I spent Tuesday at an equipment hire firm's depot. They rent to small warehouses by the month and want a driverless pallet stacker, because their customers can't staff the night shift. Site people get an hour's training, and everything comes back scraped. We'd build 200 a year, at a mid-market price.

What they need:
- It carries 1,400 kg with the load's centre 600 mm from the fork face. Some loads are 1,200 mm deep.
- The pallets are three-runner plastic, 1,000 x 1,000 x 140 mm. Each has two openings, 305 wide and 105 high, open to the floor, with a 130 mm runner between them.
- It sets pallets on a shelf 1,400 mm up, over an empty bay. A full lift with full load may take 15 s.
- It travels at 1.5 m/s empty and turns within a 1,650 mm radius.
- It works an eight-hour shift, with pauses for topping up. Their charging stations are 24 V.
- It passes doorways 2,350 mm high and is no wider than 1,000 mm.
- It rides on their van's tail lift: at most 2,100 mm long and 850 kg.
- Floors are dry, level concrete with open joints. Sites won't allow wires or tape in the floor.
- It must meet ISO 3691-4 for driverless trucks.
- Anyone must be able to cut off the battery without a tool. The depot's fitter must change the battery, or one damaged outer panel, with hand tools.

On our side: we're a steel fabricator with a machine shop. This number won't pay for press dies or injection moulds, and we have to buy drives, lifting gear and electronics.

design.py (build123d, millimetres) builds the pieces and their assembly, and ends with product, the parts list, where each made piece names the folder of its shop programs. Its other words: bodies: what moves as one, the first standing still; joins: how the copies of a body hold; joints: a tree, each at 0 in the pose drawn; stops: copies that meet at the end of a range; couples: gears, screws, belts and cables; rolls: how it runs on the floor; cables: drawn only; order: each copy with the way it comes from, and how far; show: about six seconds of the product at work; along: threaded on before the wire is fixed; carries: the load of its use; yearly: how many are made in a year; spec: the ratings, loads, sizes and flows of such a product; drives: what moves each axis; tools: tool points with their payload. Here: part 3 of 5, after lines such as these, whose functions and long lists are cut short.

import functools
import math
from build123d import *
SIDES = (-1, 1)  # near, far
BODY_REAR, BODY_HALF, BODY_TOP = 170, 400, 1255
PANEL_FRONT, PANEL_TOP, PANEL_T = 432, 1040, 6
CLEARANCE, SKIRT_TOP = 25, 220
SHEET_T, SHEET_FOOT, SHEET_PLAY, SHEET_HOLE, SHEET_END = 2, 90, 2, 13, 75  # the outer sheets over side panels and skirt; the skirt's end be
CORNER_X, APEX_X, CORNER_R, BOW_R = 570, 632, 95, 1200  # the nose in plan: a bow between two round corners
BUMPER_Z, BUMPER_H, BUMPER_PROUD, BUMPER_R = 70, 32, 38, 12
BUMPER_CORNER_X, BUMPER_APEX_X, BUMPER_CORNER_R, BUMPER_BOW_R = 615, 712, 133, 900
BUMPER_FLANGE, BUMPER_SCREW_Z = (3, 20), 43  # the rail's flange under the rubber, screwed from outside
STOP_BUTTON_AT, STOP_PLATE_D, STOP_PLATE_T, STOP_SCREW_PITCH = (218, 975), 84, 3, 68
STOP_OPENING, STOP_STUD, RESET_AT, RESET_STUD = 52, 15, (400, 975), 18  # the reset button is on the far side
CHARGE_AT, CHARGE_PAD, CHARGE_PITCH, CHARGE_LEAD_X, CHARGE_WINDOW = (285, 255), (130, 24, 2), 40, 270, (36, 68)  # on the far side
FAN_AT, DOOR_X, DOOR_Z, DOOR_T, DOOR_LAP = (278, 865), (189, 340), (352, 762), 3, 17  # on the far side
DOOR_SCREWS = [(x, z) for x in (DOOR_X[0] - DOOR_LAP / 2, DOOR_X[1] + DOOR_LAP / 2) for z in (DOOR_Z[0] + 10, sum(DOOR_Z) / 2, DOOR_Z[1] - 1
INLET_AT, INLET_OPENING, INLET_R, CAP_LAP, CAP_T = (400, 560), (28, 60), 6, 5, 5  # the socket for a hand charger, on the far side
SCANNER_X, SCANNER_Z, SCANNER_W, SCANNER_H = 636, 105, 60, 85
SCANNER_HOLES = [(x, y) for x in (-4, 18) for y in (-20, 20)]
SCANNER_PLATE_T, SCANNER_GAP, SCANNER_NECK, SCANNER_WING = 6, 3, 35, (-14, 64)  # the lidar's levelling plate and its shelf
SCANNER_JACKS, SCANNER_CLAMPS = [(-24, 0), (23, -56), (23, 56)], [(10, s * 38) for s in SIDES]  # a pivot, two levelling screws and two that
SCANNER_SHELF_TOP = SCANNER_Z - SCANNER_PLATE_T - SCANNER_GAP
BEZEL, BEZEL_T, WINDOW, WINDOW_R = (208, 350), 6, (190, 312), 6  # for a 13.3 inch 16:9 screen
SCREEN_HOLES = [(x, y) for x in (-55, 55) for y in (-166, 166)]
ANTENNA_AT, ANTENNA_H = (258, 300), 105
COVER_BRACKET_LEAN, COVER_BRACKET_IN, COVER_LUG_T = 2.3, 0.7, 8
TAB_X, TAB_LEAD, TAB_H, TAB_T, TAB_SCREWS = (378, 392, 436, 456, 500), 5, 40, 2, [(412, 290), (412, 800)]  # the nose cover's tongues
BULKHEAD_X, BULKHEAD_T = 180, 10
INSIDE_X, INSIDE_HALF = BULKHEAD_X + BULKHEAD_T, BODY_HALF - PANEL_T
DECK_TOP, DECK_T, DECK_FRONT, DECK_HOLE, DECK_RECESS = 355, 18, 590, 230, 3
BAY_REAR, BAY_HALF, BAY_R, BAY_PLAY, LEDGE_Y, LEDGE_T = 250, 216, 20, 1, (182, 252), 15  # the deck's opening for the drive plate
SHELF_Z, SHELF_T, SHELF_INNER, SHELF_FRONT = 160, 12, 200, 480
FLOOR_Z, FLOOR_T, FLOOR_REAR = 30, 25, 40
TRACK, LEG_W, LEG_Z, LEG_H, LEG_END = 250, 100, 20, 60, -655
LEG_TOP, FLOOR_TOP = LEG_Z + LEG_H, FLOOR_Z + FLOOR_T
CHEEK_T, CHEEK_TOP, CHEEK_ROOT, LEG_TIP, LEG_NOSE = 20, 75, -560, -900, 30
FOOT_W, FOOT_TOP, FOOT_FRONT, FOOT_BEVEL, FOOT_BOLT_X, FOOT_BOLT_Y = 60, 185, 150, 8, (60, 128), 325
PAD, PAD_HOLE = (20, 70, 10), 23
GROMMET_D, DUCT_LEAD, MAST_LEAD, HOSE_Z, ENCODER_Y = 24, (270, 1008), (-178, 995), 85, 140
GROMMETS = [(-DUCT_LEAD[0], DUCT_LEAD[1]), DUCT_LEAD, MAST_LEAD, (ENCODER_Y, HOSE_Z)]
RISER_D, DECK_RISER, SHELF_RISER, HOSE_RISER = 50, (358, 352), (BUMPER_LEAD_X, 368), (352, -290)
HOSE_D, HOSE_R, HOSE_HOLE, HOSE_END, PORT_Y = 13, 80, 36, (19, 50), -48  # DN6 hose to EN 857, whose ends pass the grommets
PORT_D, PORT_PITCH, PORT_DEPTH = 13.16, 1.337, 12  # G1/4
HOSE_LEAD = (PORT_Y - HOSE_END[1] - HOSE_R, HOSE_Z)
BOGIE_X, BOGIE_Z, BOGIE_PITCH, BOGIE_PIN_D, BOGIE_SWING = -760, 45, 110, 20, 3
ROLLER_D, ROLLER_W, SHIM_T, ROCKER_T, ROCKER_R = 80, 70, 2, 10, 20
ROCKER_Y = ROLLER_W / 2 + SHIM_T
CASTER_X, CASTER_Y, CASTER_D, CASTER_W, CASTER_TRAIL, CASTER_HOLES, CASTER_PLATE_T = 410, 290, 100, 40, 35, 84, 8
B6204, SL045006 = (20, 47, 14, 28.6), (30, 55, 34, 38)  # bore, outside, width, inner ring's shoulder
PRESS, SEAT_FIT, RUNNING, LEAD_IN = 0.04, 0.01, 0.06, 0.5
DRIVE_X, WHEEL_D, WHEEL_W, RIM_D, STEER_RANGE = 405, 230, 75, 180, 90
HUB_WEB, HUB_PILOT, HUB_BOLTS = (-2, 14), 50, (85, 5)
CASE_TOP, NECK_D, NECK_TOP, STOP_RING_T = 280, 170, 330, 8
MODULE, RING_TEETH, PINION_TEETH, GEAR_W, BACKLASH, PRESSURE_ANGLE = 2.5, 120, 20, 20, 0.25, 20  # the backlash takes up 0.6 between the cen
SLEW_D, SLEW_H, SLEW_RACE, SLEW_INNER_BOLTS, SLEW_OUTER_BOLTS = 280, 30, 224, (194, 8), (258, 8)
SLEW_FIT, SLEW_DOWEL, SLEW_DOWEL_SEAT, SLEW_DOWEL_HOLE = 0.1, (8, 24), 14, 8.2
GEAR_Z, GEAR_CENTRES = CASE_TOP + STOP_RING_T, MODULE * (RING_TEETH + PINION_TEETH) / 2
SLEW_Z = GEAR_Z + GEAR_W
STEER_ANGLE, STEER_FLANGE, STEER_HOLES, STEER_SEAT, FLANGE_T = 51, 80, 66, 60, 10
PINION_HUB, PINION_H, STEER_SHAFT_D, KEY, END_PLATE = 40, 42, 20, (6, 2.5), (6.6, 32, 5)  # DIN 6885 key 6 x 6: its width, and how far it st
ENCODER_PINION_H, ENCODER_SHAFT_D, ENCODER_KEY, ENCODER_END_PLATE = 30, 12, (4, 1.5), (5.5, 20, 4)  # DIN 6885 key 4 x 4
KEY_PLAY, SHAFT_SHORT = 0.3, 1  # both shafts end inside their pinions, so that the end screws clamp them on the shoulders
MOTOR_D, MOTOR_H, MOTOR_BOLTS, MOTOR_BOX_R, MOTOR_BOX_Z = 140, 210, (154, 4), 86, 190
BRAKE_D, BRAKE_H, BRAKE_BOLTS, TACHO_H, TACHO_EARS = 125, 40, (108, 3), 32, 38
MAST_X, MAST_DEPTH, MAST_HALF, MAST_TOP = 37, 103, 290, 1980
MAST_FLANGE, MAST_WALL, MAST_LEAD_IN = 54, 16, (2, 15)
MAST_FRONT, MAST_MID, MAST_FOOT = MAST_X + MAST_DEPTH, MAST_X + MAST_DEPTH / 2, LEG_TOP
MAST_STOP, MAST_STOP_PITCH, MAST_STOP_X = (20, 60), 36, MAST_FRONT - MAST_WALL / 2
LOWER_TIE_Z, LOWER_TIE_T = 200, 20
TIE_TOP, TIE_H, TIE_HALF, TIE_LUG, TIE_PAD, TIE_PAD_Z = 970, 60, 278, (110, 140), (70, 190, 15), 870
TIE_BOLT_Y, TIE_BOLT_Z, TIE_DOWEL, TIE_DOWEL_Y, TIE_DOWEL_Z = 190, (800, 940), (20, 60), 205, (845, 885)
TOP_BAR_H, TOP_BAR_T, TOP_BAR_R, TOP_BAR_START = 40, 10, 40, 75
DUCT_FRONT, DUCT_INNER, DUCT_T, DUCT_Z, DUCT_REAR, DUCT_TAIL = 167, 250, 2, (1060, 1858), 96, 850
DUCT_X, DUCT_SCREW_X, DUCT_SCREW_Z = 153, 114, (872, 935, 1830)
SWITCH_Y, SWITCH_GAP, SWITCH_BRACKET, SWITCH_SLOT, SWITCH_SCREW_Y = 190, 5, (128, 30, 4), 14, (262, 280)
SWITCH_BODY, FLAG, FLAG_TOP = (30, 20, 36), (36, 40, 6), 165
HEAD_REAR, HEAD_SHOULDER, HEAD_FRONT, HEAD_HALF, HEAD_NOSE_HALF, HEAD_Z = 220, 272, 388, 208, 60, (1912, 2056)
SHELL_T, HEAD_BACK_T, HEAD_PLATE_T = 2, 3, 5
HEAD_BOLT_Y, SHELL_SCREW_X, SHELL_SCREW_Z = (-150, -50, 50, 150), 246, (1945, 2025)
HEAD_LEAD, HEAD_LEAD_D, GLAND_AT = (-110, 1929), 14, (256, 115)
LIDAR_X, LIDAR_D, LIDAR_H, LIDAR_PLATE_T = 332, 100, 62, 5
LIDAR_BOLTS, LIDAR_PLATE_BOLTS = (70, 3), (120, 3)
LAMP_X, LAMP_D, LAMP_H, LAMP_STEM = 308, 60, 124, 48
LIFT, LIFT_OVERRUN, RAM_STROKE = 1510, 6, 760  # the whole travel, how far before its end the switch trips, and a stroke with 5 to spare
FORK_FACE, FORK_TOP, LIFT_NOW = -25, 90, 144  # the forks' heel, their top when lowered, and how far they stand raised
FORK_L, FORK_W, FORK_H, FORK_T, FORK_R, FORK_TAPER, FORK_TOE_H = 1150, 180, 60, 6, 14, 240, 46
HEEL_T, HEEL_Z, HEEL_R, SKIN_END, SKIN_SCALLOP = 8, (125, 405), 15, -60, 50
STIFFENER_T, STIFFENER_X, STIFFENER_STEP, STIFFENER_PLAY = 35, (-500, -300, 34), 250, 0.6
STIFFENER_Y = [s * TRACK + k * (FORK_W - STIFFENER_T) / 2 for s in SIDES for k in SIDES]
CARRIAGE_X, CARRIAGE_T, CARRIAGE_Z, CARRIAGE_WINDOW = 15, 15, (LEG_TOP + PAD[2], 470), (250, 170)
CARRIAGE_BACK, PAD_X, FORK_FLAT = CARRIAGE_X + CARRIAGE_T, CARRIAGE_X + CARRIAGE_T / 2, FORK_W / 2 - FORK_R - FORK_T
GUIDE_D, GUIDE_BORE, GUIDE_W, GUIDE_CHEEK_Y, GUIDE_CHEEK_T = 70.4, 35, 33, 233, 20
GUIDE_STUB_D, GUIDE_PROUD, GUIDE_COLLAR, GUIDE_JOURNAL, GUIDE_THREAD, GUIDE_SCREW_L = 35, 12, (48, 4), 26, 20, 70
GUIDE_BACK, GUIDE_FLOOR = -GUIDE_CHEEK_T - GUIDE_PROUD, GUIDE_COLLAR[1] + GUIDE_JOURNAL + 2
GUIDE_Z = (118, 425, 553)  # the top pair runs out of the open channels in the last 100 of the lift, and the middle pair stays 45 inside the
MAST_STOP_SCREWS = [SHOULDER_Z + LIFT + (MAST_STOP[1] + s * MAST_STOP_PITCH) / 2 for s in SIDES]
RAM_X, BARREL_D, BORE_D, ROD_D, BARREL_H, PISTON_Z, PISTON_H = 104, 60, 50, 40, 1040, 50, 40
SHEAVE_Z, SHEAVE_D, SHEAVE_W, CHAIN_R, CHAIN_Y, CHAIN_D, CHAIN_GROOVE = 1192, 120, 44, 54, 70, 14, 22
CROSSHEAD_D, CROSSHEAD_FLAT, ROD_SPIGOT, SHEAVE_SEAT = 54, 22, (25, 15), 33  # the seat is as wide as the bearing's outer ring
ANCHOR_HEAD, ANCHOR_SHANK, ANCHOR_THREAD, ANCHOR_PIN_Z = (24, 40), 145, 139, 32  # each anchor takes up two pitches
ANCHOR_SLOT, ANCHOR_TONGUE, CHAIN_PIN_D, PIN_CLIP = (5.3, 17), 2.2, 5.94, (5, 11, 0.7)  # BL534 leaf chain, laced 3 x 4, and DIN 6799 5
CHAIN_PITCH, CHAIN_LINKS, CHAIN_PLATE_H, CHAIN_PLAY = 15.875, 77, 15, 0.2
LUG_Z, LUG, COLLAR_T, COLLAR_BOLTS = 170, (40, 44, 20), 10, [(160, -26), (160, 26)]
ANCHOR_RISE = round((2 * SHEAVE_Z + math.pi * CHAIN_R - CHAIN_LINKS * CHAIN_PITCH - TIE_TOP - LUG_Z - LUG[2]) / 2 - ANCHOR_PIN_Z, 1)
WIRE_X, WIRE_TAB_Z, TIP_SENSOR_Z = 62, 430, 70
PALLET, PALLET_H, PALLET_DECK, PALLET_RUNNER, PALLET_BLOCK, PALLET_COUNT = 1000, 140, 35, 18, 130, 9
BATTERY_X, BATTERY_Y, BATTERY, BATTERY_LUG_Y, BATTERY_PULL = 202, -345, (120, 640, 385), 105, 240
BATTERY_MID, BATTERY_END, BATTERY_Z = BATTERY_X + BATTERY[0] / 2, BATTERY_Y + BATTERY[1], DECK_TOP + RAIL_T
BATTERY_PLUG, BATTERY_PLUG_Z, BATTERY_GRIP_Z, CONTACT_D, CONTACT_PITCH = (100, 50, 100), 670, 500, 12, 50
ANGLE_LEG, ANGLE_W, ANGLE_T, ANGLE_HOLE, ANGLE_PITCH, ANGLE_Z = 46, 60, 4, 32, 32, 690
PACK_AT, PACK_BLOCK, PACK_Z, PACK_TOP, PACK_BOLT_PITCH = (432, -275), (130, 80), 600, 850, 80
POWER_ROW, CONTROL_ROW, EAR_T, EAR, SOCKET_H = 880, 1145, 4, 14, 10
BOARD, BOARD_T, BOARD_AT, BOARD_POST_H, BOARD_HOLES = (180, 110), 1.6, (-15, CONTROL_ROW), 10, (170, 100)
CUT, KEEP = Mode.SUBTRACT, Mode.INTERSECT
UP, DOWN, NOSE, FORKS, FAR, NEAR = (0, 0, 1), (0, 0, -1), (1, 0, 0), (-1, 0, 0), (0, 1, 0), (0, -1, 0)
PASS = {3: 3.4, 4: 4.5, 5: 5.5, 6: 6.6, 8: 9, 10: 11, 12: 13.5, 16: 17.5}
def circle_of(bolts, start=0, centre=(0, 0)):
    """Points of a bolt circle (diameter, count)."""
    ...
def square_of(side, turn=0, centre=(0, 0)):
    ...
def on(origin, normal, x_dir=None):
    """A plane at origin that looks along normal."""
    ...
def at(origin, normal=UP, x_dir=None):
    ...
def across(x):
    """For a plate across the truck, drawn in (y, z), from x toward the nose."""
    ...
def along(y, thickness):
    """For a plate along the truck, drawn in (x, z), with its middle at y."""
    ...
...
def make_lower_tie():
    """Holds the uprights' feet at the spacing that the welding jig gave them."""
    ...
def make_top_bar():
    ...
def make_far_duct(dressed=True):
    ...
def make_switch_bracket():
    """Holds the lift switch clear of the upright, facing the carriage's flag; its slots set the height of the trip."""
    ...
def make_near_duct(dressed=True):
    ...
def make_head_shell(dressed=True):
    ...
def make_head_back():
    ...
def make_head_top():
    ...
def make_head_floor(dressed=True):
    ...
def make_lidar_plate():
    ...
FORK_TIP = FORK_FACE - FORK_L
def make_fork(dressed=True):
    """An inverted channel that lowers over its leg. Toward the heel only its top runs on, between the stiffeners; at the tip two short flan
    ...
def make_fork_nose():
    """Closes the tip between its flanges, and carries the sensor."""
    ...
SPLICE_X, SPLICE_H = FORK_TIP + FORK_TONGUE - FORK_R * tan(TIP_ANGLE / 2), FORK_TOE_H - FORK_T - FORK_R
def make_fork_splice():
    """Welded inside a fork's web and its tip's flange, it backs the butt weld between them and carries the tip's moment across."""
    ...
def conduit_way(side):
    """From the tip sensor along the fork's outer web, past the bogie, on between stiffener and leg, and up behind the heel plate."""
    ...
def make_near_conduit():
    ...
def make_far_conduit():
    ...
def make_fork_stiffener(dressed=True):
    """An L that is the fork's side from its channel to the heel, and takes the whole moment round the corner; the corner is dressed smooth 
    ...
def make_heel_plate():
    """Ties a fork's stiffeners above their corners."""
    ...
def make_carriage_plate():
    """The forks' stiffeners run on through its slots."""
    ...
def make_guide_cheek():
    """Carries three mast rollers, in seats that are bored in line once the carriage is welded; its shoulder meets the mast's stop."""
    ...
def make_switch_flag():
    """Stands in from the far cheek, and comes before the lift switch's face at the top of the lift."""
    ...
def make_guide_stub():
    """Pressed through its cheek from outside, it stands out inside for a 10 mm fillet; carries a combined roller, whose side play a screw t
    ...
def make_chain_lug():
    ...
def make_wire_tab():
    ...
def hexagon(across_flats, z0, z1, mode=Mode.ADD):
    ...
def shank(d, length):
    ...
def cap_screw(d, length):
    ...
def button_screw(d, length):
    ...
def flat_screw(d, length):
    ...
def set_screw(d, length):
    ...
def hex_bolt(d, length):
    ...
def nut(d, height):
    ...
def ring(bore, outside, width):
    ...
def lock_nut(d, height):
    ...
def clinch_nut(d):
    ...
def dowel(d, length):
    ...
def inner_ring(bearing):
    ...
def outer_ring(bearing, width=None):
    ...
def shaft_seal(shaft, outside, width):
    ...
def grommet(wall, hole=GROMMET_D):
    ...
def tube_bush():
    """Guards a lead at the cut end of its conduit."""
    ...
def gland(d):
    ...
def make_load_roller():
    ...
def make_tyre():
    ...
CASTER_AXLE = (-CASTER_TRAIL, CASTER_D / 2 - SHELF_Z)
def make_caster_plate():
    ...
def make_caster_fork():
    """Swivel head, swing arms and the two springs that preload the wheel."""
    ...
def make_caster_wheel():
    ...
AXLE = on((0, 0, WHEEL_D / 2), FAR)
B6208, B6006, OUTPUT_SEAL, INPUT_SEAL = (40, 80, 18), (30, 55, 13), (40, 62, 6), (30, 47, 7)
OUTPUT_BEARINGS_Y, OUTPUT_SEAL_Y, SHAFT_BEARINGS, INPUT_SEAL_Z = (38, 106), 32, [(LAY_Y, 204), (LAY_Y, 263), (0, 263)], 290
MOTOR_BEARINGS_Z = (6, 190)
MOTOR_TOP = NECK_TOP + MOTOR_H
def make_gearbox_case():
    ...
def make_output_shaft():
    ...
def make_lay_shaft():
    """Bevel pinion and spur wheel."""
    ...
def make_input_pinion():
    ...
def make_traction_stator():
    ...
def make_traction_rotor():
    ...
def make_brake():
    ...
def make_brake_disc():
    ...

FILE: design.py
def make_tacho():
    with BuildPart() as part:
        rounds(58, 0, TACHO_H)
        block(-7, 7, -TACHO_EARS - 7, TACHO_EARS + 7, 0, EAR_T, 5)
        rounds(10, TACHO_H, TACHO_H + SOCKET_H, [(15, 0)])
        rounds(18 + RUNNING, 0, TACHO_H - 6, mode=CUT)
        rounds(PASS[4], 0, EAR_T, [(0, s * TACHO_EARS) for s in SIDES], mode=CUT)
    return part.part


def make_tacho_hub():
    with BuildPart() as part:
        add(ring(10, 18, TACHO_H - 6.05))
        block(4, 6, -4, 4, 0, TACHO_H - 6.05)
    return part.part


def race(play):
    """The four-point raceway between the slewing rings, from low to high."""
    r, middle = SLEW_RACE / 2 + play, SLEW_H / 2 + 1
    return [(r, middle - 6), (r + 6, middle), (r, middle + 6)]


def make_slewing_inner():
    with BuildPart() as part:
        turned([(NECK_D / 2, 0), (SLEW_RACE / 2, 0), *race(0), (SLEW_RACE / 2, SLEW_H), (NECK_D / 2, SLEW_H)])
        rounds(PASS[8], 0, SLEW_H, SLEW_INNER_AT, mode=CUT)
    return part.part


def make_slewing_outer():
    r, pilot, top = SLEW_RACE / 2 + RUNNING, (SLEW_D - SLEW_FIT) / 2, SLEW_H + 2
    with BuildPart() as part:
        turned([(pilot, 2), (r, 2), *race(RUNNING), (r, top), (pilot - LEAD_IN, top), (pilot, top - LEAD_IN)])
        rounds(8, 2, top, SLEW_OUTER_AT, mode=CUT)
        rounds(SLEW_DOWEL[0] - SEAT_FIT, top - SLEW_DOWEL_SEAT, top, [(SLEW_DOWEL_X, 0)], mode=CUT)
    return part.part


REDUCER_H, SERVO_H, ANGLE_ENCODER_H, SHAFT_END = 100, 125, 60, GEAR_Z - DECK_TOP
SHAFT_TIP, END_THREAD = SHAFT_END + SHAFT_SHORT, {5: 12.5, 6: 16}  # tapped centre holes


def steering_flange():
    half, spigot = STEER_FLANGE / 2, (STEER_SEAT - RUNNING) / 2
    block(-half, half, -half, half, 0, FLANGE_T, 6)
    turned([(0, -6), (spigot - 1, -6), (spigot, -5), (spigot, 0), (0, 0)])
    rounds(PASS[6], 0, FLANGE_T, square_of(STEER_HOLES), mode=CUT)


def make_steering_reducer():
    with BuildPart() as part:
        steering_flange()
        rounds(76, FLANGE_T, REDUCER_H)
        turned([(0, -6), (13 + RUNNING, -6), (13 + RUNNING, 24.9), (31, 24.9), (31, REDUCER_H - 10), (8, REDUCER_H - 10), (8, REDUCER_H), (0, REDUCER_H)], mode=CUT)
    return part.part


def make_steering_output():
    """Planet carrier and keyed shaft."""
    shoulder = SHAFT_END + PINION_H
    with BuildPart() as part:
        keyed(STEER_SHAFT_D - 0.02, SHAFT_TIP, shoulder)
        rounds(6, SHAFT_TIP, SHAFT_TIP + END_THREAD[6], mode=CUT)
        turned([(0, shoulder), (13, shoulder), (13, 25), (30, 25), (30, REDUCER_H - 11), (7.5, REDUCER_H - 11), (7.5, 60), (0, 60)])
    return part.part


def make_steering_stator():
    with BuildPart() as part:
        block(-30, 30, -30, 30, 0, SERVO_H, 8)
        rounds(14, SERVO_H, SERVO_H + SOCKET_H, [(0, s * 14) for s in SIDES])
        turned([(0, 0), (7 + RUNNING, 0), (7 + RUNNING, 14.9), (16, 14.9), (16, 90.1), (7 + RUNNING, 90.1), (7 + RUNNING, 106), (0, 106)], mode=CUT)
    return part.part


def make_steering_rotor():
    with BuildPart() as part:
        turned([(0, -38), (7, -38), (7, 15), (15.5, 15), (15.5, 90), (7, 90), (7, 105), (0, 105)])
    return part.part


def make_angle_encoder():
    with BuildPart() as part:
        steering_flange()
        rounds(58, FLANGE_T, ANGLE_ENCODER_H)
        rounds(12, ANGLE_ENCODER_H, ANGLE_ENCODER_H + SOCKET_H)
        turned([(0, -6), (8 + RUNNING, -6), (8 + RUNNING, 19.9), (21, 19.9), (21, 24.1), (0, 24.1)], mode=CUT)
    return part.part


def make_encoder_shaft():
    shoulder = SHAFT_END + ENCODER_PINION_H
    with BuildPart() as part:
        keyed(ENCODER_SHAFT_D - 0.02, SHAFT_TIP, shoulder, key=ENCODER_KEY)
        rounds(5, SHAFT_TIP, SHAFT_TIP + END_THREAD[5], mode=CUT)
        turned([(0, shoulder), (8, shoulder), (8, 20), (20, 20), (20, 24), (0, 24)])
    return part.part


def barrel_sensor(length):
    """An M12 x 1 sensor with its face at z = 0."""
    with BuildPart() as part:
        turned([(0, 0), (5.5, 0), (6, 0.5), (6, length), (5, length), (5, length + SOCKET_H), (0, length + SOCKET_H)])
    return part.part


# ---------------------------------------------------------------- bought units: lift
RAM_TRAVEL, RAM_NOW = LIFT / 2, LIFT_NOW / 2
ROD_H = SHEAVE_Z - CROSSHEAD_FLAT - FLOOR_TOP - PISTON_Z
PORT = on((0, PORT_Y, HOSE_Z - FLOOR_TOP), NEAR)


def make_cylinder_barrel():
    r, stop = BARREL_D / 2, PISTON_Z + PISTON_H + RAM_STROKE
    with BuildPart() as part:
        turned([(0, 0), (r, 0), (r, BARREL_H - 1), (r - 1, BARREL_H), (ROD_D / 2 + RUNNING, BARREL_H), (ROD_D / 2 + RUNNING, BARREL_H - 50), (ROD_D / 2 + 2, BARREL_H - 50),
                (ROD_D / 2 + 2, stop), (BORE_D / 2, stop), (BORE_D / 2, PISTON_Z - 2), (0, PISTON_Z - 2)])
        rounds(24, PORT_Y + r - 6, 0, plane=PORT)  # G1/4 port with the hose-burst valve
        rounds(PORT_D, -PORT_DEPTH - 1, 0, plane=PORT, mode=CUT)
        rounds(12, 0, 26, mode=CUT)
    return part.part


def make_cylinder_rod():
    r, spigot, top = BORE_D / 2 - RUNNING, (ROD_SPIGOT[0] - RUNNING) / 2, ROD_H + ROD_SPIGOT[1]
    with BuildPart() as part:
        turned([(0, 0), (r, 0), (r, PISTON_H), (ROD_D / 2, PISTON_H), (ROD_D / 2, ROD_H), (spigot, ROD_H), (spigot, top - 1), (spigot - 1, top), (0, top)])
        rounds(12, top - 28, top, mode=CUT)
    return part.part


def make_hose_end():
    """Stud, hexagon and crimped ferrule."""
    flats, length = HOSE_END
    with BuildPart() as part:
        turned(shank(PORT_D, PORT_DEPTH) + [(7, 0), (7, 14), (flats / 2, 16), (flats / 2, length), (0, length)])
        hexagon(flats, 0, 10)
    return part.part


def make_chain_end():
    """The chain's last link: two pairs of plates on its last riveted pin, which lies along z."""
    outer = ANCHOR_TONGUE / 2 + ANCHOR_SLOT[0] - CHAIN_PLAY
    with BuildPart() as part:
        with BuildSketch():
            with Locations((CHAIN_PITCH / 2, 0)):
                SlotCenterToCenter(CHAIN_PITCH, CHAIN_PLATE_H)
            holes(6, [(0, 0)])
        extrude(amount=outer, both=True)
        block(-CHAIN_PITCH, 2 * CHAIN_PITCH, -CHAIN_PLATE_H, CHAIN_PLATE_H, -ANCHOR_TONGUE / 2 - CHAIN_PLAY, ANCHOR_TONGUE / 2 + CHAIN_PLAY, mode=CUT)
        rounds(CHAIN_PIN_D, -outer - 3, outer + 3, [(CHAIN_PITCH, 0)])
    return part.part


def make_anchor_pin():
    r, groove, length = CHAIN_PIN_D / 2, PIN_CLIP[0] / 2, ANCHOR_HEAD[0] + 0.2
    with BuildPart() as part:
        turned([(0, -1.5), (4.5, -1.5), (4.5, 0), (r, 0), (r, length), (groove, length), (groove, length + 0.75), (r, length + 0.75), (r, length + 2), (r - 0.5, length + 2.5), (0, length + 2.5)])
    return part.part


def make_guide_hub():
    """The inner ring of a combined roller, with its side thrust roller at the tip; the screw bears on that roller's carrier."""
    r, seat, tip = GUIDE_BORE / 2, GUIDE_COLLAR[1], MAST_HALF - MAST_WALL - GUIDE_CHEEK_Y - 0.3
    face = seat + GUIDE_W
    with BuildPart() as part:
        turned([(r, seat), (26, seat), (26, seat + 2.9), (23, seat + 2.9), (23, face - 2.9), (26, face - 2.9), (26, face), (12, face), (9, tip), (0, tip), (0, GUIDE_FLOOR), (r, GUIDE_FLOOR)])
    return part.part


def make_guide_roller():
    r, back = GUIDE_D / 2, GUIDE_COLLAR[1] + 1
    front = back + GUIDE_W
    with BuildPart() as part:
        turned([(23 + RUNNING, back + 2), (26.5, back + 2), (26.5, back), (r - 1, back), (r, back + 1), (r, front - 1), (r - 1, front), (26.5, front), (26.5, front - 4), (23 + RUNNING, front - 4)])
    return part.part

def make_lift_pad():
    with BuildPart() as part:
        block(-PAD[0] / 2, PAD[0] / 2, -PAD[1] / 2, PAD[1] / 2, 0, PAD[2], 3)
        rounds(PASS[5], 0, PAD[2], [(0, s * PAD_HOLE) for s in SIDES], mode=CUT)
        rounds(10, 4, PAD[2], [(0, s * PAD_HOLE) for s in SIDES], mode=CUT)
    return part.part


PACK_HALF, PACK_MID = PACK_BLOCK[0] / 2, PACK_BLOCK[1] / 2
PACK_PORT_Z, VALVE_X, VALVE_Y = PACK_Z - 20, -25, PACK_HALF + 50
PACK_PORT = on((HOSE_RISER[0] - PACK_AT[0], HOSE_RISER[1] - PACK_AT[1], PACK_PORT_Z - PACK_Z), DOWN)
PUMP_STUDS = [(-20, s * 25) for s in SIDES]


def make_valve_block():
    """Check, relief and lowering valves; the gear pump hangs under it in the oil."""
    x, y, z = PACK_PORT.origin
    with BuildPart() as part:
        block(-PACK_HALF, PACK_HALF, -PACK_HALF, PACK_HALF, -PACK_MID, PACK_MID, 4)
        block(-30, 30, -25, 25, -PACK_MID - 70, -PACK_MID, 10)
        rounds(14, -PACK_MID - 165, -PACK_MID - 70)
        block(x - 13, -PACK_HALF, y - 13, y + 13, z, 10, 3)  # G1/4 elbow
        rounds(PORT_D, -PORT_DEPTH - 1, 0, plane=PACK_PORT, mode=CUT)
        rounds(36, -VALVE_Y, -PACK_HALF, [(VALVE_X, 0)], Plane.XZ)
        rounds(22, -PACK_HALF - 28, -PACK_HALF, [(30, 0)], Plane.XZ)
        rounds(10, PACK_HALF - 18, PACK_HALF, [(s * PACK_BOLT_PITCH / 2, 0) for s in SIDES], Plane.YZ, CUT)
    return part.part


def make_pump_motor():
    top = PACK_TOP - PACK_Z
    with BuildPart() as part:
        turned([(0, PACK_MID), (60, PACK_MID), (60, PACK_MID + 18), (57, PACK_MID + 18), (57, top - 40), (59, top - 40), (59, top - 6), (53, top), (0, top)])
        rounds(16, top, top + SOCKET_H, PUMP_STUDS)
    return part.part


def make_oil_tank():
    """Holds 2.5 litres, of which the ram's stroke takes 1.5; the filler's cap is its breather."""
    half, low, filler = PACK_HALF - 1, -PACK_MID - 185, [(10, -PACK_HALF - 20)]
    with BuildPart() as part:
        block(-half, half, -half, half, low, -PACK_MID, 10)
        block(3 - half, half - 3, 3 - half, half - 3, low + 3, -PACK_MID, 7, CUT)
        block(-5, 25, -PACK_HALF - 35, 1 - half, -PACK_MID - 40, -PACK_MID - 10, 1)
        rounds(26, -PACK_MID - 10, -PACK_MID, filler)
        rounds(34, -PACK_MID, 16 - PACK_MID, filler)
    return part.part


# ---------------------------------------------------------------- bought units: electrics
def unit(name):
    """A cased unit with its ears and sockets."""
    (w, h, depth), sockets = UNITS[name][1:]
    with BuildPart() as part:
        block(-w / 2, w / 2, -h / 2 - EAR - 1, h / 2 + EAR + 1, 0, EAR_T, 4)
        block(-w / 2, w / 2, -h / 2, h / 2, EAR_T, depth, 4)
        if sockets:
            rounds(12, depth, depth + SOCKET_H, list(sockets.values()))
        rounds(PASS[4], 0, EAR_T, ears(name), mode=CUT)
    return part.part


CHAIN_HANG_X = 118


def make_mast_socket():
    plane, (w, h, depth), _ = UNITS["Mast socket"]
    with BuildPart() as part:
        add(unit("Mast socket"))
        block(CHAIN_HANG_X - plane.origin.X - 12, 0, -h / 2 + 4, h / 2 - 4, 0, depth - 10, 4)
    return part.part


def make_charging_block():
    """Two copper plates, one above the other, for the sprung collector of a charger that the truck draws up beside."""
    plane, (_, _, depth), _ = UNITS["Charging block"]
    length, width, proud = CHARGE_PAD
    with BuildPart() as part:
        add(unit("Charging block"))
        for s in SIDES:
            block((s * CHARGE_PITCH - width) / 2, (s * CHARGE_PITCH + width) / 2, -length / 2, length / 2, depth, depth + proud, 4)
        for lead in CHARGE_LEADS.values():
            x, y, z = plane.to_local_coords(Vector(lead))
            rounds(12, z, 0, [(x, y)])
    return part.part


def make_charging_socket():
    """Its contacts lie at the floor of two holes too narrow for a finger."""
    w, h = INLET_OPENING
    with BuildPart() as part:
        add(unit("Charging socket"))
        block(2 - w / 2, w / 2 - 2, 2 - h / 2, h / 2 - 2, 0, 20, 4, CUT)
        rounds(8, 20, 45, [(0, s * h / 5) for s in SIDES], mode=CUT)
    return part.part


def make_socket_cap():
    """Its skirt grips in the panel's opening."""
    w, h = (size / 2 + PRESS for size in INLET_OPENING)
    with BuildPart() as part:
        block(-w - CAP_LAP, w + CAP_LAP, -h - CAP_LAP, h + CAP_LAP, 0, CAP_T, INLET_R + CAP_LAP)
        block(-w, w, -h, h, 1 - PANEL_T, 0, INLET_R)
        block(2 - w, w - 2, 2 - h, h - 2, 1 - PANEL_T, 0, INLET_R - 2, CUT)
    return part.part


def make_fan():
    with BuildPart() as part:
        add(unit("Fan"))
        rounds(90, 0, 24, mode=CUT)
        rounds(36, 2, 22)
        for k in range(7):
            with Locations(Rot(0, 0, k * 360 / 7) * Pos(31, 0, 12) * Rot(40, 0, 0)):
                Box(32, 18, 1.5)
    return part.part


def make_sounder():
    with BuildPart() as part:
        add(unit("Sounder"))
        turned([(0, 0), (44, 0), (14, 14), (0, 10)], mode=CUT)
    return part.part


def make_battery():
    """Two taper pins at each near angle hold it down; the end at the door has its grip and socket, and its top the lug for the stop."""
    top, (w, _, h) = BATTERY_Z + BATTERY[2], BATTERY_PLUG
    pins = [(x, BATTERY_Y, z) for k in SIDES for x, z in ((BATTERY_MID + k * ANGLE_PITCH / 2, DECK_TOP + ANGLE_HOLE), (INSIDE_X + ANGLE_HOLE, ANGLE_Z + k * ANGLE_PITCH / 2))]
    with BuildPart() as part:
        block(BATTERY_X, BATTERY_X + BATTERY[0], BATTERY_Y, BATTERY_END, BATTERY_Z, top, 4)
        block(BATTERY_X + 4, BATTERY_X + 30, BATTERY_LUG_Y - 20, BATTERY_LUG_Y, top, top + 14)
        block(BATTERY_MID - 56, BATTERY_MID + 56, BATTERY_END - 12, BATTERY_END + 50, BATTERY_GRIP_Z - 8, BATTERY_GRIP_Z + 8, 12)
        block(BATTERY_MID - 46, BATTERY_MID + 46, BATTERY_END, BATTERY_END + 38, BATTERY_GRIP_Z - 8, BATTERY_GRIP_Z + 8, 4, CUT)
        block(BATTERY_MID - w / 2, BATTERY_MID + w / 2, BATTERY_END, BATTERY_END + SOCKET_H, BATTERY_PLUG_Z - h / 2, BATTERY_PLUG_Z + h / 2)
        rounds(CONTACT_D, -26, 0, [(0, s * CONTACT_PITCH / 2) for s in SIDES], BATTERY_SOCKET, CUT)
        for point in pins:
            turned([(0, 0), (4, 0), (4, 7), (1.5, 14), (0, 14)], on(point, NEAR))
        for plane in BATTERY_THREADS:
            rounds(8, -16, 0, plane=plane, mode=CUT)
    return part.part


def make_battery_plug():
    """One pull on its grip parts the battery from the whole truck."""
    (w, depth, h), r = BATTERY_PLUG, (CONTACT_D + PRESS) / 2
    with BuildPart() as part:
        block(-w / 2, w / 2, -h / 2, h / 2, 0, depth, 6)
        block(-w / 2, w / 2, -7, 7, depth, depth + 36)
        block(8 - w / 2, w / 2 - 8, -7, 7, depth, depth + 26, mode=CUT)
        for s in SIDES:
            turned([(0, -24), (r - 2, -24), (r, -21), (r, 0), (0, 0)], Plane.XY.shift_origin((0, s * CONTACT_PITCH / 2, 0)))
    return part.part


def nose_plan(line, corner, bow):
    with BuildSketch(Plane.XY.offset(BUMPER_Z - BUMPER_H / 2)) as outline:
        Polygon(*line, align=None)
        fillet(corners(outline, line[1::2]), corner)
        fillet(corners(outline, [line[2]]), bow)
    return outline.sketch


def make_bumper():
    with BuildPart() as part:
        extrude(nose_plan(nose_line(BODY_REAR - 4, BODY_HALF + BUMPER_PROUD, BUMPER_CORNER_X, BUMPER_APEX_X), BUMPER_CORNER_R, BUMPER_BOW_R), BUMPER_H)
        fillet([e for e in part.edges() if abs(e.tangent_at(0.5).Z) < 0.1 and e.center().X > BODY_REAR], BUMPER_R)
        extrude(nose_plan(nose_line(0, BUMPER_HALF, BUMPER_BEND_X), CORNER_R, BOW_R), BUMPER_H, mode=CUT)
        extrude(folded(nose_line(BODY_REAR, BUMPER_HALF, BUMPER_BEND_X)[::-1], BUMPER_FLANGE[0], [CORNER_R, BOW_R, CORNER_R], Plane.XY.offset(BUMPER_Z - BUMPER_H / 2)), BUMPER_FLANGE[1], dir=DOWN)
        for plane in BUMPER_FIXINGS:
            rounds(PASS[5], -1, BUMPER_FLANGE[0] + 1, plane=plane, mode=CUT)
    return part.part


def make_nose_lidar():
    half = SCANNER_W / 2
    with BuildPart() as part:
        block(-half, half, -half, half, 0, 48, 5)
        turned([(0, 48), (half - 2, 48), (half - 4, SCANNER_H - 3), (half - 7, SCANNER_H), (0, SCANNER_H)])
        rounds(4, 0, 9, SCANNER_HOLES, mode=CUT)
    return part.part


def make_navigation_lidar():
    r = LIDAR_D / 2
    with BuildPart() as part:
        turned([(0, 0), (r, 0), (r, 14), (r - 2, 15), (r - 2, LIDAR_H - 11), (r, LIDAR_H - 10), (r, LIDAR_H - 3), (r - 3, LIDAR_H), (0, LIDAR_H)])
        rounds(5, 0, 10, circle_of(LIDAR_BOLTS), mode=CUT)
    return part.part


def make_signal_lamp():
    """Hangs head down by an M16 stud."""
    r, foot = LAMP_D / 2, -LAMP_STEM - LAMP_H
    with BuildPart() as part:
        turned([(0, 16), (8, 16), (8, 0), (22, 0), (22, -8), (13, -14), (13, 12 - LAMP_STEM), (r - 4, -LAMP_STEM), (r, -4 - LAMP_STEM), (r, foot + 4), (r - 4, foot), (0, foot)])
    return part.part


SCREEN_DEPTH, CONTACTS_DEPTH, PENDANT_STUD = 45, 44, 16


def make_touchscreen():
    with BuildPart() as part:
        block(-BEZEL[0] / 2, BEZEL[0] / 2, -BEZEL[1] / 2, BEZEL[1] / 2, 0, BEZEL_T, 8)
        block(2 - WINDOW[0] / 2, WINDOW[0] / 2 - 2, 2 - WINDOW[1] / 2, WINDOW[1] / 2 - 2, -SCREEN_DEPTH, 0, WINDOW_R)
        block(9 - BEZEL[0] / 2, BEZEL[0] / 2 - 9, 14 - BEZEL[1] / 2, BEZEL[1] / 2 - 14, BEZEL_T - 1, BEZEL_T, mode=CUT)
        rounds(4, 0, BEZEL_T - 0.8, SCREEN_HOLES, mode=CUT)
    return part.part


def make_antenna():
    with BuildPart() as part:
        turned([(0, -14), (6, -14), (6, 0), (9, 0), (9, 6), (4, 12), (2.5, ANTENNA_H), (0, ANTENNA_H)])
    return part.part


def make_stop_button():
    with BuildPart() as part:
        turned([(0, -STOP_STUD), (11, -STOP_STUD), (11, 0), (15, 0), (15, 8), (11, 8), (11, 16), (20, 18), (20, 25), (16, 29), (0, 31)])
    return part.part


def make_reset_button():
    with BuildPart() as part:
        turned([(0, -RESET_STUD), (11, -RESET_STUD), (11, 0), (15, 0), (15, 9), (12, 11), (11, 9), (0, 9)])
    return part.part


def make_key_switch():
    with BuildPart() as part:
        turned([(0, -16), (11, -16), (11, 0), (15, 0), (15, 8), (11, 12), (0, 12)])
        block(-4, 4, -1, 1, 12, 18)
        rounds(22, -1, 1, [(0, 27)], Plane.XZ)
    return part.part


def make_pendant_socket():
    with BuildPart() as part:
        turned([(4, 14), (6, 14), (6, 4), (9, 4), (9, 0), (6, 0), (6, -PENDANT_STUD), (0, -PENDANT_STUD), (0, 6), (4, 6)])
    return part.part


def contact_block():
    with BuildPart() as part:
        block(-15, 15, -20, 20, -CONTACTS_DEPTH, 0, 3)
        rounds(22, -14, 0, mode=CUT)
    return part.part


def make_pallet():
    """The load: a three-runner plastic pallet with a grid deck."""
    pitch, half = (PALLET - PALLET_BLOCK) / 2, PALLET / 2
    with BuildPart() as part:
        block(-half, half, -half, half, 0, PALLET_H, 25)
        for s in SIDES:
            a, b = sorted((s * PALLET_BLOCK / 2, s * (pitch - PALLET_BLOCK / 2)))
            block(-half, half, a, b, 0, PALLET_H - PALLET_DECK, mode=CUT)
            block(a, b, -half, half, PALLET_RUNNER, PALLET_H - PALLET_DECK, mode=CUT)
        with BuildSketch(Plane.XY.offset(PALLET_H - PALLET_DECK)):
            with GridLocations(pitch, pitch, 2, 2), GridLocations(100, 100, 3, 3):
                Rectangle(75, 75)
        extrude(amount=PALLET_DECK, mode=CUT)
    return part.part


# ---------------------------------------------------------------- where the pieces stand
RAISED, ON_RAM, STEERED = Pos(0, 0, LIFT_NOW), Pos(RAM_X, 0, SHEAVE_Z + RAM_NOW), Pos(DRIVE_X, 0, 0)
HOME = Location()
BOGIES = [Pos(BOGIE_X, s * TRACK, BOGIE_Z) for s in SIDES]
ROLLERS = [Pos(BOGIE_X + k * BOGIE_PITCH / 2, s * TRACK, ROLLER_D / 2) for s in SIDES for k in SIDES]
CASTERS = [Pos(CASTER_X, s * CASTER_Y, SHELF_Z) for s in SIDES]
UPRIGHTS = [Pos(MAST_MID, s * MAST_HALF) * Rot(0, 0, 90 + 90 * s) for s in SIDES]
GUIDES = [RAISED * at((MAST_MID, s * GUIDE_CHEEK_Y, z), (0, s, 0)) for s in SIDES for z in GUIDE_Z]
SHEAVES = [ON_RAM * at((0, s * (CHAIN_Y - SHEAVE_W / 2), 0), (0, s, 0)) for s in SIDES]
ANCHORS = [(RAM_X + CHAIN_R, s * CHAIN_Y, TIE_TOP, TIE_H) for s in SIDES] + [(RAM_X - CHAIN_R, s * CHAIN_Y, LUG_Z + LUG[2] + LIFT_NOW, LUG[2]) for s in SIDES]
ANCHOR_PINS = [at((x, y - ANCHOR_HEAD[0] / 2, z + ANCHOR_RISE + ANCHOR_PIN_Z), FAR) for x, y, z, _ in ANCHORS]
MAST_STOPS = [at((MAST_STOP_X, s * (MAST_HALF - MAST_FLANGE), sum(MAST_STOP_SCREWS) / 2), (0, -s, 0)) for s in SIDES]
TONGUES = [at((0, 0, z), (0, 0, s)) for s in SIDES for _, z in TAB_SCREWS]
STOP_PLATES = [at((STOP_BUTTON_AT[0], s * BODY_HALF, STOP_BUTTON_AT[1]), (0, s, 0)) for s in SIDES]
RESET = at((RESET_AT[0], BODY_HALF, RESET_AT[1]), FAR)
STEER_MOTOR, ANGLE_ENCODER = (Pos(*p, DECK_TOP) * Rot(0, 0, s * STEER_ANGLE) for p, s in ((STEER_AT, 1), (ANGLE_ENCODER_AT, -1)))
MESHED = Rot(0, 0, 180 / PINION_TEETH)
PINION_ENDS = [p * MESHED * at((0, 0, SHAFT_END), DOWN) for p in (STEER_MOTOR, ANGLE_ENCODER)]
SCANNER, FLAG_X = Pos(SCANNER_X, 0, 0), DUCT_FRONT - SWITCH_BODY[2] - SWITCH_GAP
PACK = Pos(*PACK_AT, PACK_Z)
LIDAR_Z, TIP_PLATE_X, END_SWITCH_Z, END_SWITCH_L, TIP_SENSOR_L = HEAD_Z[1] + LIDAR_PLATE_T, FORK_TIP + 12, GEAR_Z + 2, 80, 35
PALLET_X, PALLET_Z = FORK_FACE - HEEL_R - PALLET / 2, FORK_TOP + LIFT_NOW + PALLET_DECK - PALLET_H
BOARD_PLANE = on_plate(*BOARD_AT).offset(BOARD_POST_H)
CARRIAGE_UNITS = ("Junction box", "Pallet sensor")
M16_NUT_H, M16_WASHER, M12_WASHER, M5_WASHER = 14.8, (17, 30, 3), (13, 24, 2.5), (5.3, 15, 1.2)


def outward(y):
    """Two places on an axis across the truck, y to each side, that look away from each other."""
    return [at((0, s * y, 0), (0, s, 0)) for s in SIDES]


def heights(points, z, normal=UP):
    return [at((*p, z), normal) for p in points]


def stands(name):
    return (RAISED if name in CARRIAGE_UNITS else HOME) * UNITS[name][0].location


def copies(piece, places):
    return [place * piece for place in places]


if __name__ == "__main__":
    assembly = Compound(children=[
        across(BULKHEAD_X) * make_bulkhead(),  # Bulkhead-1
        *copies(make_tie_pad(), [at((INSIDE_X + TIE_PAD[2], -TIE_DOWEL_Y, TIE_PAD_Z), FORKS, NEAR), at((INSIDE_X, TIE_DOWEL_Y, TIE_PAD_Z), NOSE)]),  # Tie pad
        along(PANEL_T / 2 - BODY_HALF, PANEL_T) * make_near_panel(),  # Near panel-1
        along(BODY_HALF - PANEL_T / 2, PANEL_T) * make_far_panel(),  # Far panel-1
        along(BODY_HALF + DOOR_T / 2, DOOR_T) * make_battery_door(),  # Battery door-1
        *copies(button_screw(5, 8), [at((x, BODY_HALF + DOOR_T, z), FAR) for x, z in DOOR_SCREWS]),  # Door screw
        HOME * make_skirt(),  # Skirt-1
        along(-BODY_HALF - SHEET_T / 2, SHEET_T) * make_near_sheet(),  # Near sheet-1
        along(BODY_HALF + SHEET_T / 2, SHEET_T) * make_far_sheet(),  # Far sheet-1
        *copies(make_skirt_sheet(), [at((0, 0, SHEET_FOOT + SKIRT_TOP), DOWN), HOME]),  # Skirt sheet
        *copies(button_screw(5, 8), [p.offset(SHEET_T).location for p in SHEET_FIXINGS]),  # Sheet screw
        SCANNER * Pos(0, 0, SCANNER_SHELF_TOP - SCANNER_PLATE_T) * make_scanner_shelf(),  # Scanner shelf-1
        Pos(0, 0, DECK_TOP - DECK_T) * make_deck(),  # Deck-1
        *copies(make_drive_ledge(), [at((0, 0, DECK_TOP - DECK_T - LEDGE_T / 2), (0, 0, s)) for s in SIDES]),  # Drive ledge
        *copies(make_caster_shelf(), [at((0, 0, SHELF_Z + SHELF_T), DOWN), Pos(0, 0, SHELF_Z)]),  # Caster shelf
        *copies(make_cover_lug(), [at((0, 0, PANEL_TOP), DOWN), Pos(0, 0, PANEL_TOP - COVER_LUG_T)]),  # Cover lug
        Pos(0, 0, FLOOR_Z) * make_floor_plate(),  # Floor plate-1
        *copies(make_leg(), [at((0, 0, LEG_TOP), DOWN), Pos(0, 0, LEG_Z)]),  # Leg
        *copies(make_leg_cheek(), [along(s * TRACK + k * (LEG_W + CHEEK_T) / 2, CHEEK_T) for s in SIDES for k in SIDES]),  # Leg cheek
        *copies(make_leg_nose(), [Pos(LEG_TIP + LEG_NOSE / 2 + 4, s * TRACK, CLEARANCE + LEG_NOSE / 2 + 3) for s in SIDES]),  # Leg nose
        *copies(grommet(BULKHEAD_T), [at((BULKHEAD_X, *p), NOSE) for p in GROMMETS]),  # Grommet
        at((BULKHEAD_X, *HOSE_LEAD), NOSE) * grommet(BULKHEAD_T, HOSE_HOLE),  # Port grommet-1
        Pos(*HOSE_RISER, DECK_TOP - DECK_T) * grommet(DECK_T, HOSE_HOLE),  # Hose grommet-1
        Pos(*DECK_RISER, DECK_TOP - DECK_T) * grommet(DECK_T, RISER_D),  # Deck grommet-1
        Pos(*SHELF_RISER, SHELF_Z) * grommet(SHELF_T),  # Shelf grommet-1
        HOME * make_bumper(),  # Bumper-1
        *copies(button_screw(5, 8), [p.offset(BUMPER_FLANGE[0]).location for p in BUMPER_FIXINGS]),  # Bumper screw
        SCANNER * Pos(0, 0, SCANNER_Z - SCANNER_PLATE_T) * make_scanner_plate(),  # Scanner plate-1
        *copies(set_screw(5, 8), [SCANNER * p for p in heights(SCANNER_JACKS, SCANNER_SHELF_TOP + 8)]),  # Levelling screw
        *copies(cap_screw(5, 16), [SCANNER * p for p in heights(SCANNER_CLAMPS, SCANNER_Z)]),  # Scanner plate screw
        SCANNER * Pos(0, 0, SCANNER_Z) * make_nose_lidar(),  # Nose lidar-1
        *copies(flat_screw(4, 12), [SCANNER * p for p in heights(SCANNER_HOLES, SCANNER_Z - SCANNER_PLATE_T, DOWN)]),  # Nose lidar screw

        *copies(make_load_roller(), [p * at((0, 0, 0), FAR) for p in ROLLERS]),  # Load roller
        *copies(outer_ring(B6204), [p * q for p in ROLLERS for q in outward(ROLLER_W / 2 - B6204[2])]),  # Roller bearing outer
        *copies(inner_ring(B6204), [p * q for p in ROLLERS for q in outward(ROLLER_W / 2 - B6204[2])]),  # Roller bearing inner
        *copies(make_roller_spacer(), [p * at((0, B6204[2] - ROLLER_W / 2, 0), FAR) for p in ROLLERS]),  # Roller spacer
        *copies(make_roller_axle(), [p * at((0, -ROCKER_Y - ROCKER_T, 0), FAR) for p in ROLLERS]),  # Roller axle
        *copies(ring(20.1, 28, SHIM_T), [p * q for p in ROLLERS for q in outward(ROLLER_W / 2)]),  # Roller shim
        *copies(make_rocker_plate(), [p * along(s * (ROCKER_Y + ROCKER_T / 2), ROCKER_T) for p in BOGIES for s in SIDES]),  # Rocker plate
        *copies(make_bogie_bush(), [p * at((0, s * (ROCKER_Y + ROCKER_T), 0), (0, -s, 0)) for p in BOGIES for s in SIDES]),  # Bogie bush
        *copies(make_bogie_pin(), [p * at((0, -LEG_W / 2 - CHEEK_T, 0), FAR) for p in BOGIES]),  # Bogie pin
        *copies(set_screw(8, 20), [p * Pos(0, s * (LEG_W + CHEEK_T) / 2, (BOGIE_PIN_D - RUNNING) / 2 + 20) for p in BOGIES for s in SIDES]),  # Bogie set screw
        *copies(make_caster_plate(), CASTERS),  # Caster plate
        *copies(make_caster_fork(), CASTERS),  # Caster fork
        *copies(make_caster_wheel(), [p * at((CASTER_AXLE[0], 0, CASTER_AXLE[1]), FAR) for p in CASTERS]),  # Caster wheel
        *copies(cap_screw(10, 20), [p * q for p in CASTERS for q in heights(square_of(CASTER_HOLES), -CASTER_PLATE_T, DOWN)]),  # Caster screw

        STEERED * make_gearbox_case(),  # Gearbox case-1
        STEERED * make_output_shaft(),  # Output shaft-1
        STEERED * make_lay_shaft(),  # Lay shaft-1
        STEERED * make_input_pinion(),  # Input pinion-1
        *copies(ring(*B6208), [STEERED * AXLE.offset(y).location for y in OUTPUT_BEARINGS_Y]),  # Output bearing
        *copies(ring(*B6006), [Pos(DRIVE_X, y, z) for y, z in SHAFT_BEARINGS]),  # Shaft bearing
        STEERED * AXLE.offset(OUTPUT_SEAL_Y).location * shaft_seal(*OUTPUT_SEAL),  # Output seal-1
        at((*DRIVE, INPUT_SEAL_Z + INPUT_SEAL[2]), DOWN) * shaft_seal(*INPUT_SEAL),  # Input seal-1
        STEERED * AXLE.location * make_wheel_hub(),  # Wheel hub-1
        STEERED * AXLE.location * make_tyre(),  # Tyre-1
        *copies(cap_screw(10, 30), [STEERED * AXLE.location * p for p in heights(circle_of(HUB_BOLTS), HUB_WEB[0], DOWN)]),  # Wheel screw
        Pos(DRIVE_X, 0, CASE_TOP) * make_stop_ring(),  # Stop ring-1
        Pos(DRIVE_X, 0, GEAR_Z) * make_ring_gear(),  # Ring gear-1
        Pos(DRIVE_X, 0, SLEW_Z) * make_slewing_inner(),  # Slewing inner-1
        Pos(DRIVE_X, 0, SLEW_Z) * make_slewing_outer(),  # Slewing outer-1
        Pos(DRIVE_X + SLEW_DOWEL_X, 0, SLEW_Z + SLEW_H + 2 - SLEW_DOWEL_SEAT) * dowel(*SLEW_DOWEL),  # Slewing dowel-1
        *copies(cap_screw(8, 70), [STEERED * p for p in heights(SLEW_INNER_AT, SLEW_Z + SLEW_H)]),  # Ring screw
        Pos(0, 0, DECK_TOP - DECK_T) * make_drive_plate(),  # Drive plate-1
        *copies(flat_screw(8, 35), heights(BAY_SCREWS, DECK_TOP)),  # Drive plate screw
        *copies(flat_screw(8, 35), [STEERED * p for p in heights(SLEW_OUTER_AT, DECK_TOP)]),  # Deck screw
        Pos(DRIVE_X, 0, NECK_TOP) * make_traction_stator(),  # Traction stator-1
        Pos(DRIVE_X, 0, NECK_TOP) * make_traction_rotor(),  # Traction rotor-1
        *copies(ring(*B6204[:3]), [Pos(DRIVE_X, 0, NECK_TOP + z) for z in MOTOR_BEARINGS_Z]),  # Motor bearing
        *copies(cap_screw(6, 20), heights(circle_of(MOTOR_BOLTS, 45, DRIVE), NECK_TOP + FLANGE_T)),  # Motor screw
        Pos(DRIVE_X, 0, MOTOR_TOP) * make_brake(),  # Brake-1
        Pos(DRIVE_X, 0, MOTOR_TOP) * make_brake_disc(),  # Brake disc-1
        *copies(cap_screw(6, 50), heights(circle_of(BRAKE_BOLTS, 60, DRIVE), MOTOR_TOP + BRAKE_H)),  # Brake screw
        Pos(DRIVE_X, 0, MOTOR_TOP + BRAKE_H) * make_tacho(),  # Motor encoder-1
        Pos(DRIVE_X, 0, MOTOR_TOP + BRAKE_H) * make_tacho_hub(),  # Motor encoder hub-1
        *copies(cap_screw(4, 10), heights([(DRIVE_X, s * TACHO_EARS) for s in SIDES], MOTOR_TOP + BRAKE_H + EAR_T)),  # Motor encoder screw
        STEER_MOTOR * make_steering_reducer(),  # Steering reducer-1
        STEER_MOTOR * MESHED * make_steering_output(),  # Steering output-1
        STEER_MOTOR * Pos(0, 0, REDUCER_H) * make_steering_stator(),  # Steering stator-1

        STEER_MOTOR * Pos(0, 0, REDUCER_H) * make_steering_rotor(),  # Steering rotor-1
        STEER_MOTOR * MESHED * Pos(0, 0, SHAFT_END) * make_steering_pinion(),  # Steering pinion-1
        PINION_ENDS[0] * ring(*END_PLATE),  # Pinion end plate-1
        PINION_ENDS[0] * Pos(0, 0, END_PLATE[2]) * cap_screw(6, 20),  # Pinion screw-1
        ANGLE_ENCODER * make_angle_encoder(),  # Angle encoder-1
        ANGLE_ENCODER * MESHED * make_encoder_shaft(),  # Angle encoder shaft-1
        ANGLE_ENCODER * MESHED * Pos(0, 0, SHAFT_END) * make_encoder_pinion(),  # Encoder pinion-1
        PINION_ENDS[1] * ring(*ENCODER_END_PLATE),  # Encoder end plate-1
        PINION_ENDS[1] * Pos(0, 0, ENCODER_END_PLATE[2]) * cap_screw(5, 16),  # Encoder pinion screw-1
        *copies(cap_screw(6, 20), [p * q for p in (STEER_MOTOR, ANGLE_ENCODER) for q in heights(square_of(STEER_HOLES), FLANGE_T)]),  # Steering screw
        *copies(make_stop_post(), heights(POSTS_AT, CASE_TOP)),  # Stop post
        *copies(cap_screw(10, 35), heights(POSTS_AT, DECK_TOP)),  # Post screw
        *copies(barrel_sensor(END_SWITCH_L), heights(END_SWITCHES_AT, END_SWITCH_Z)),  # End switch
        *copies(nut(12, 6), heights(END_SWITCHES_AT, DECK_TOP) + heights(END_SWITCHES_AT, DECK_TOP - DECK_T, DOWN)),  # End switch nut

        UPRIGHTS[0] * Pos(0, 0, MAST_FOOT) * make_near_upright(),  # Near upright-1
        UPRIGHTS[1] * Pos(0, 0, MAST_FOOT) * make_far_upright(),  # Far upright-1
        *copies(make_mast_stop(), MAST_STOPS),  # Mast stop
        *copies(cap_screw(8, 35), [p * Pos(0, s * MAST_STOP_PITCH / 2, MAST_STOP[0]) for p in MAST_STOPS for s in SIDES]),  # Mast stop screw
        *copies(make_mast_foot(), [at((0, 0, FOOT_TOP), DOWN), Pos(0, 0, LEG_TOP)]),  # Mast foot
        HOME * make_mast_tie(),  # Mast tie-1
        *copies(make_tie_lug(), [at(((MAST_FRONT + BULKHEAD_X) / 2, 0, 0), (s, 0, 0), (0, s, 0)) for s in SIDES]),  # Tie lug
        Pos(MAST_FRONT, 0, LOWER_TIE_Z) * make_lower_tie(),  # Lower tie-1
        Pos(0, 0, MAST_TOP - TOP_BAR_H) * make_top_bar(),  # Top bar-1
        *copies(ring(*M16_WASHER), heights(FOOT_BOLTS, FOOT_TOP)),  # Foot washer
        *copies(hex_bolt(16, 140), heights(FOOT_BOLTS, FOOT_TOP + M16_WASHER[2])),  # Foot bolt
        *copies(ring(*M12_WASHER), [at((MAST_FRONT, *p), FORKS) for p in TIE_BOLTS]),  # Tie washer
        *copies(hex_bolt(12, 70), [at((MAST_FRONT - M12_WASHER[2], *p), FORKS) for p in TIE_BOLTS]),  # Tie bolt
        *copies(dowel(TIE_DOWEL[0] + 2 * SEAT_FIT, TIE_DOWEL[1]), [at((INSIDE_X + TIE_PAD[2], *p), FORKS) for p in TIE_DOWELS]),  # Tie dowel
        HOME * make_near_duct(),  # Near duct-1
        HOME * make_far_duct(),  # Far duct-1
        SWITCH_LEAD.offset(-DUCT_T).location * grommet(DUCT_T, SWITCH_LEAD_D),  # Duct grommet-1
        *copies(clinch_nut(4), [at((DUCT_FRONT - DUCT_T, y, SWITCH_Z), FORKS) for y in SWITCH_SCREW_Y]),  # Duct nut
        across(DUCT_FRONT) * make_switch_bracket(),  # Switch bracket-1
        *copies(cap_screw(4, 10), [at((DUCT_FRONT + SWITCH_BRACKET[2], y, SWITCH_Z), NOSE) for y in SWITCH_SCREW_Y]),  # Switch bracket screw
        *copies(button_screw(6, 8), [at((DUCT_SCREW_X, s * (MAST_HALF + DUCT_T), z), (0, s, 0)) for s in SIDES for z in DUCT_SCREW_Z]),  # Duct screw

        HOME * make_head_back(),  # Head back-1
        Pos(0, 0, HEAD_Z[1] - HEAD_PLATE_T) * make_head_top(),  # Head top-1
        Pos(0, 0, HEAD_Z[0]) * make_head_floor(),  # Head floor-1
        HOME * make_head_shell(),  # Head shell-1
        *copies(cap_screw(8, 25), [at((HEAD_REAR - TOP_BAR_T, y, MAST_TOP - TOP_BAR_H / 2), FORKS) for y in HEAD_BOLT_Y]),  # Head screw
        *copies(lock_nut(8, 6.8), [at((HEAD_REAR + HEAD_BACK_T, y, MAST_TOP - TOP_BAR_H / 2), NOSE) for y in HEAD_BOLT_Y]),  # Head nut
        *copies(clinch_nut(5), [at((SHELL_SCREW_X, s * (HEAD_HALF - SHELL_T - HEAD_BACK_T), z), (0, -s, 0)) for s in SIDES for z in SHELL_SCREW_Z]),  # Shell nut
        *copies(button_screw(5, 8), [at((SHELL_SCREW_X, s * HEAD_HALF, z), (0, s, 0)) for s in SIDES for z in SHELL_SCREW_Z]),  # Shell screw
        Pos(LIDAR_X, 0, HEAD_Z[1]) * make_lidar_plate(),  # Lidar plate-1
        Pos(LIDAR_X, 0, LIDAR_Z) * make_navigation_lidar(),  # Navigation lidar-1
        *copies(flat_screw(5, 12), heights(circle_of(LIDAR_BOLTS, 0, (LIDAR_X, 0)), HEAD_Z[1], DOWN)),  # Lidar screw
        *copies(cap_screw(5, 10), heights(circle_of(LIDAR_PLATE_BOLTS, 60, (LIDAR_X, 0)), LIDAR_Z)),  # Lidar plate screw
        Pos(LAMP_X, 0, HEAD_Z[0]) * make_signal_lamp(),  # Signal lamp-1
        Pos(LAMP_X, 0, HEAD_Z[0] + HEAD_PLATE_T) * nut(16, 8),  # Lamp nut-1
        at((*GLAND_AT, HEAD_Z[0]), DOWN) * gland(12),  # Gland-1
        at((HEAD_REAR, *HEAD_LEAD), NOSE) * grommet(HEAD_BACK_T, HEAD_LEAD_D),  # Head grommet-1

        RAISED * across(CARRIAGE_X) * make_carriage_plate(),  # Carriage plate-1
        *copies(make_fork(), [Pos(0, s * TRACK, LIFT_NOW) for s in SIDES]),  # Fork
        *copies(make_fork_stiffener(), [RAISED * along(y, STIFFENER_T) for y in STIFFENER_Y]),  # Fork stiffener
        *copies(make_heel_plate(), [Pos(0, s * TRACK, LIFT_NOW) * across(FORK_FACE) for s in SIDES]),  # Heel plate
        *copies(make_fork_nose(), [Pos(0, s * TRACK, LIFT_NOW) * across(TIP_PLATE_X) for s in SIDES]),  # Fork nose
        *copies(make_fork_splice(), [RAISED * at((SPLICE_X, s * TRACK + k * (FORK_W / 2 - FORK_T), FORK_TOP - FORK_TOE_H + SPLICE_H / 2), (0, 0, k)) for s in SIDES for k in SIDES]),  # Fork splice
        RAISED * make_near_conduit(),  # Near conduit-1
        RAISED * make_far_conduit(),  # Far conduit-1
        *copies(tube_bush(), [RAISED * at(conduit_way(s)[k], way) for s in SIDES for k, way in ((0, FORKS), (-1, UP))]),  # Conduit bush
        *copies(make_guide_cheek(), [RAISED * along(s * (GUIDE_CHEEK_Y - GUIDE_CHEEK_T / 2), GUIDE_CHEEK_T) for s in SIDES]),  # Guide cheek
        RAISED * at((FLAG_X - FLAG[2], GUIDE_CHEEK_Y - GUIDE_CHEEK_T, FLAG_TOP), NOSE) * make_switch_flag(),  # Switch flag-1
        *copies(make_chain_lug(), [Pos(CARRIAGE_BACK, s * CHAIN_Y, LUG_Z + LIFT_NOW) for s in SIDES]),  # Chain lug
        Pos(CARRIAGE_BACK, ENCODER_Y, WIRE_TAB_Z + LIFT_NOW) * make_wire_tab(),  # Wire tab-1
        *copies(make_lift_pad(), [RAISED * at((PAD_X, s * TRACK, CARRIAGE_Z[0]), DOWN) for s in SIDES]),  # Lift pad
        *copies(cap_screw(5, 16), [RAISED * at((PAD_X, y, CARRIAGE_Z[0] - 4), DOWN) for y in PAD_SCREWS]),  # Pad screw
        *copies(make_guide_stub(), GUIDES),  # Guide stub
        *copies(set_screw(10, GUIDE_SCREW_L), [p * at((0, 0, GUIDE_FLOOR - GUIDE_SCREW_L), DOWN) for p in GUIDES]),  # Guide screw
        *copies(nut(10, 5), [p * at((0, 0, GUIDE_BACK), DOWN) for p in GUIDES]),  # Guide nut
        *copies(make_guide_hub(), GUIDES),  # Guide hub
        *copies(make_guide_roller(), GUIDES),  # Guide roller
        *copies(barrel_sensor(TIP_SENSOR_L), [RAISED * at((FORK_TIP + 2, s * TRACK, TIP_SENSOR_Z), NOSE) for s in SIDES]),  # Tip sensor
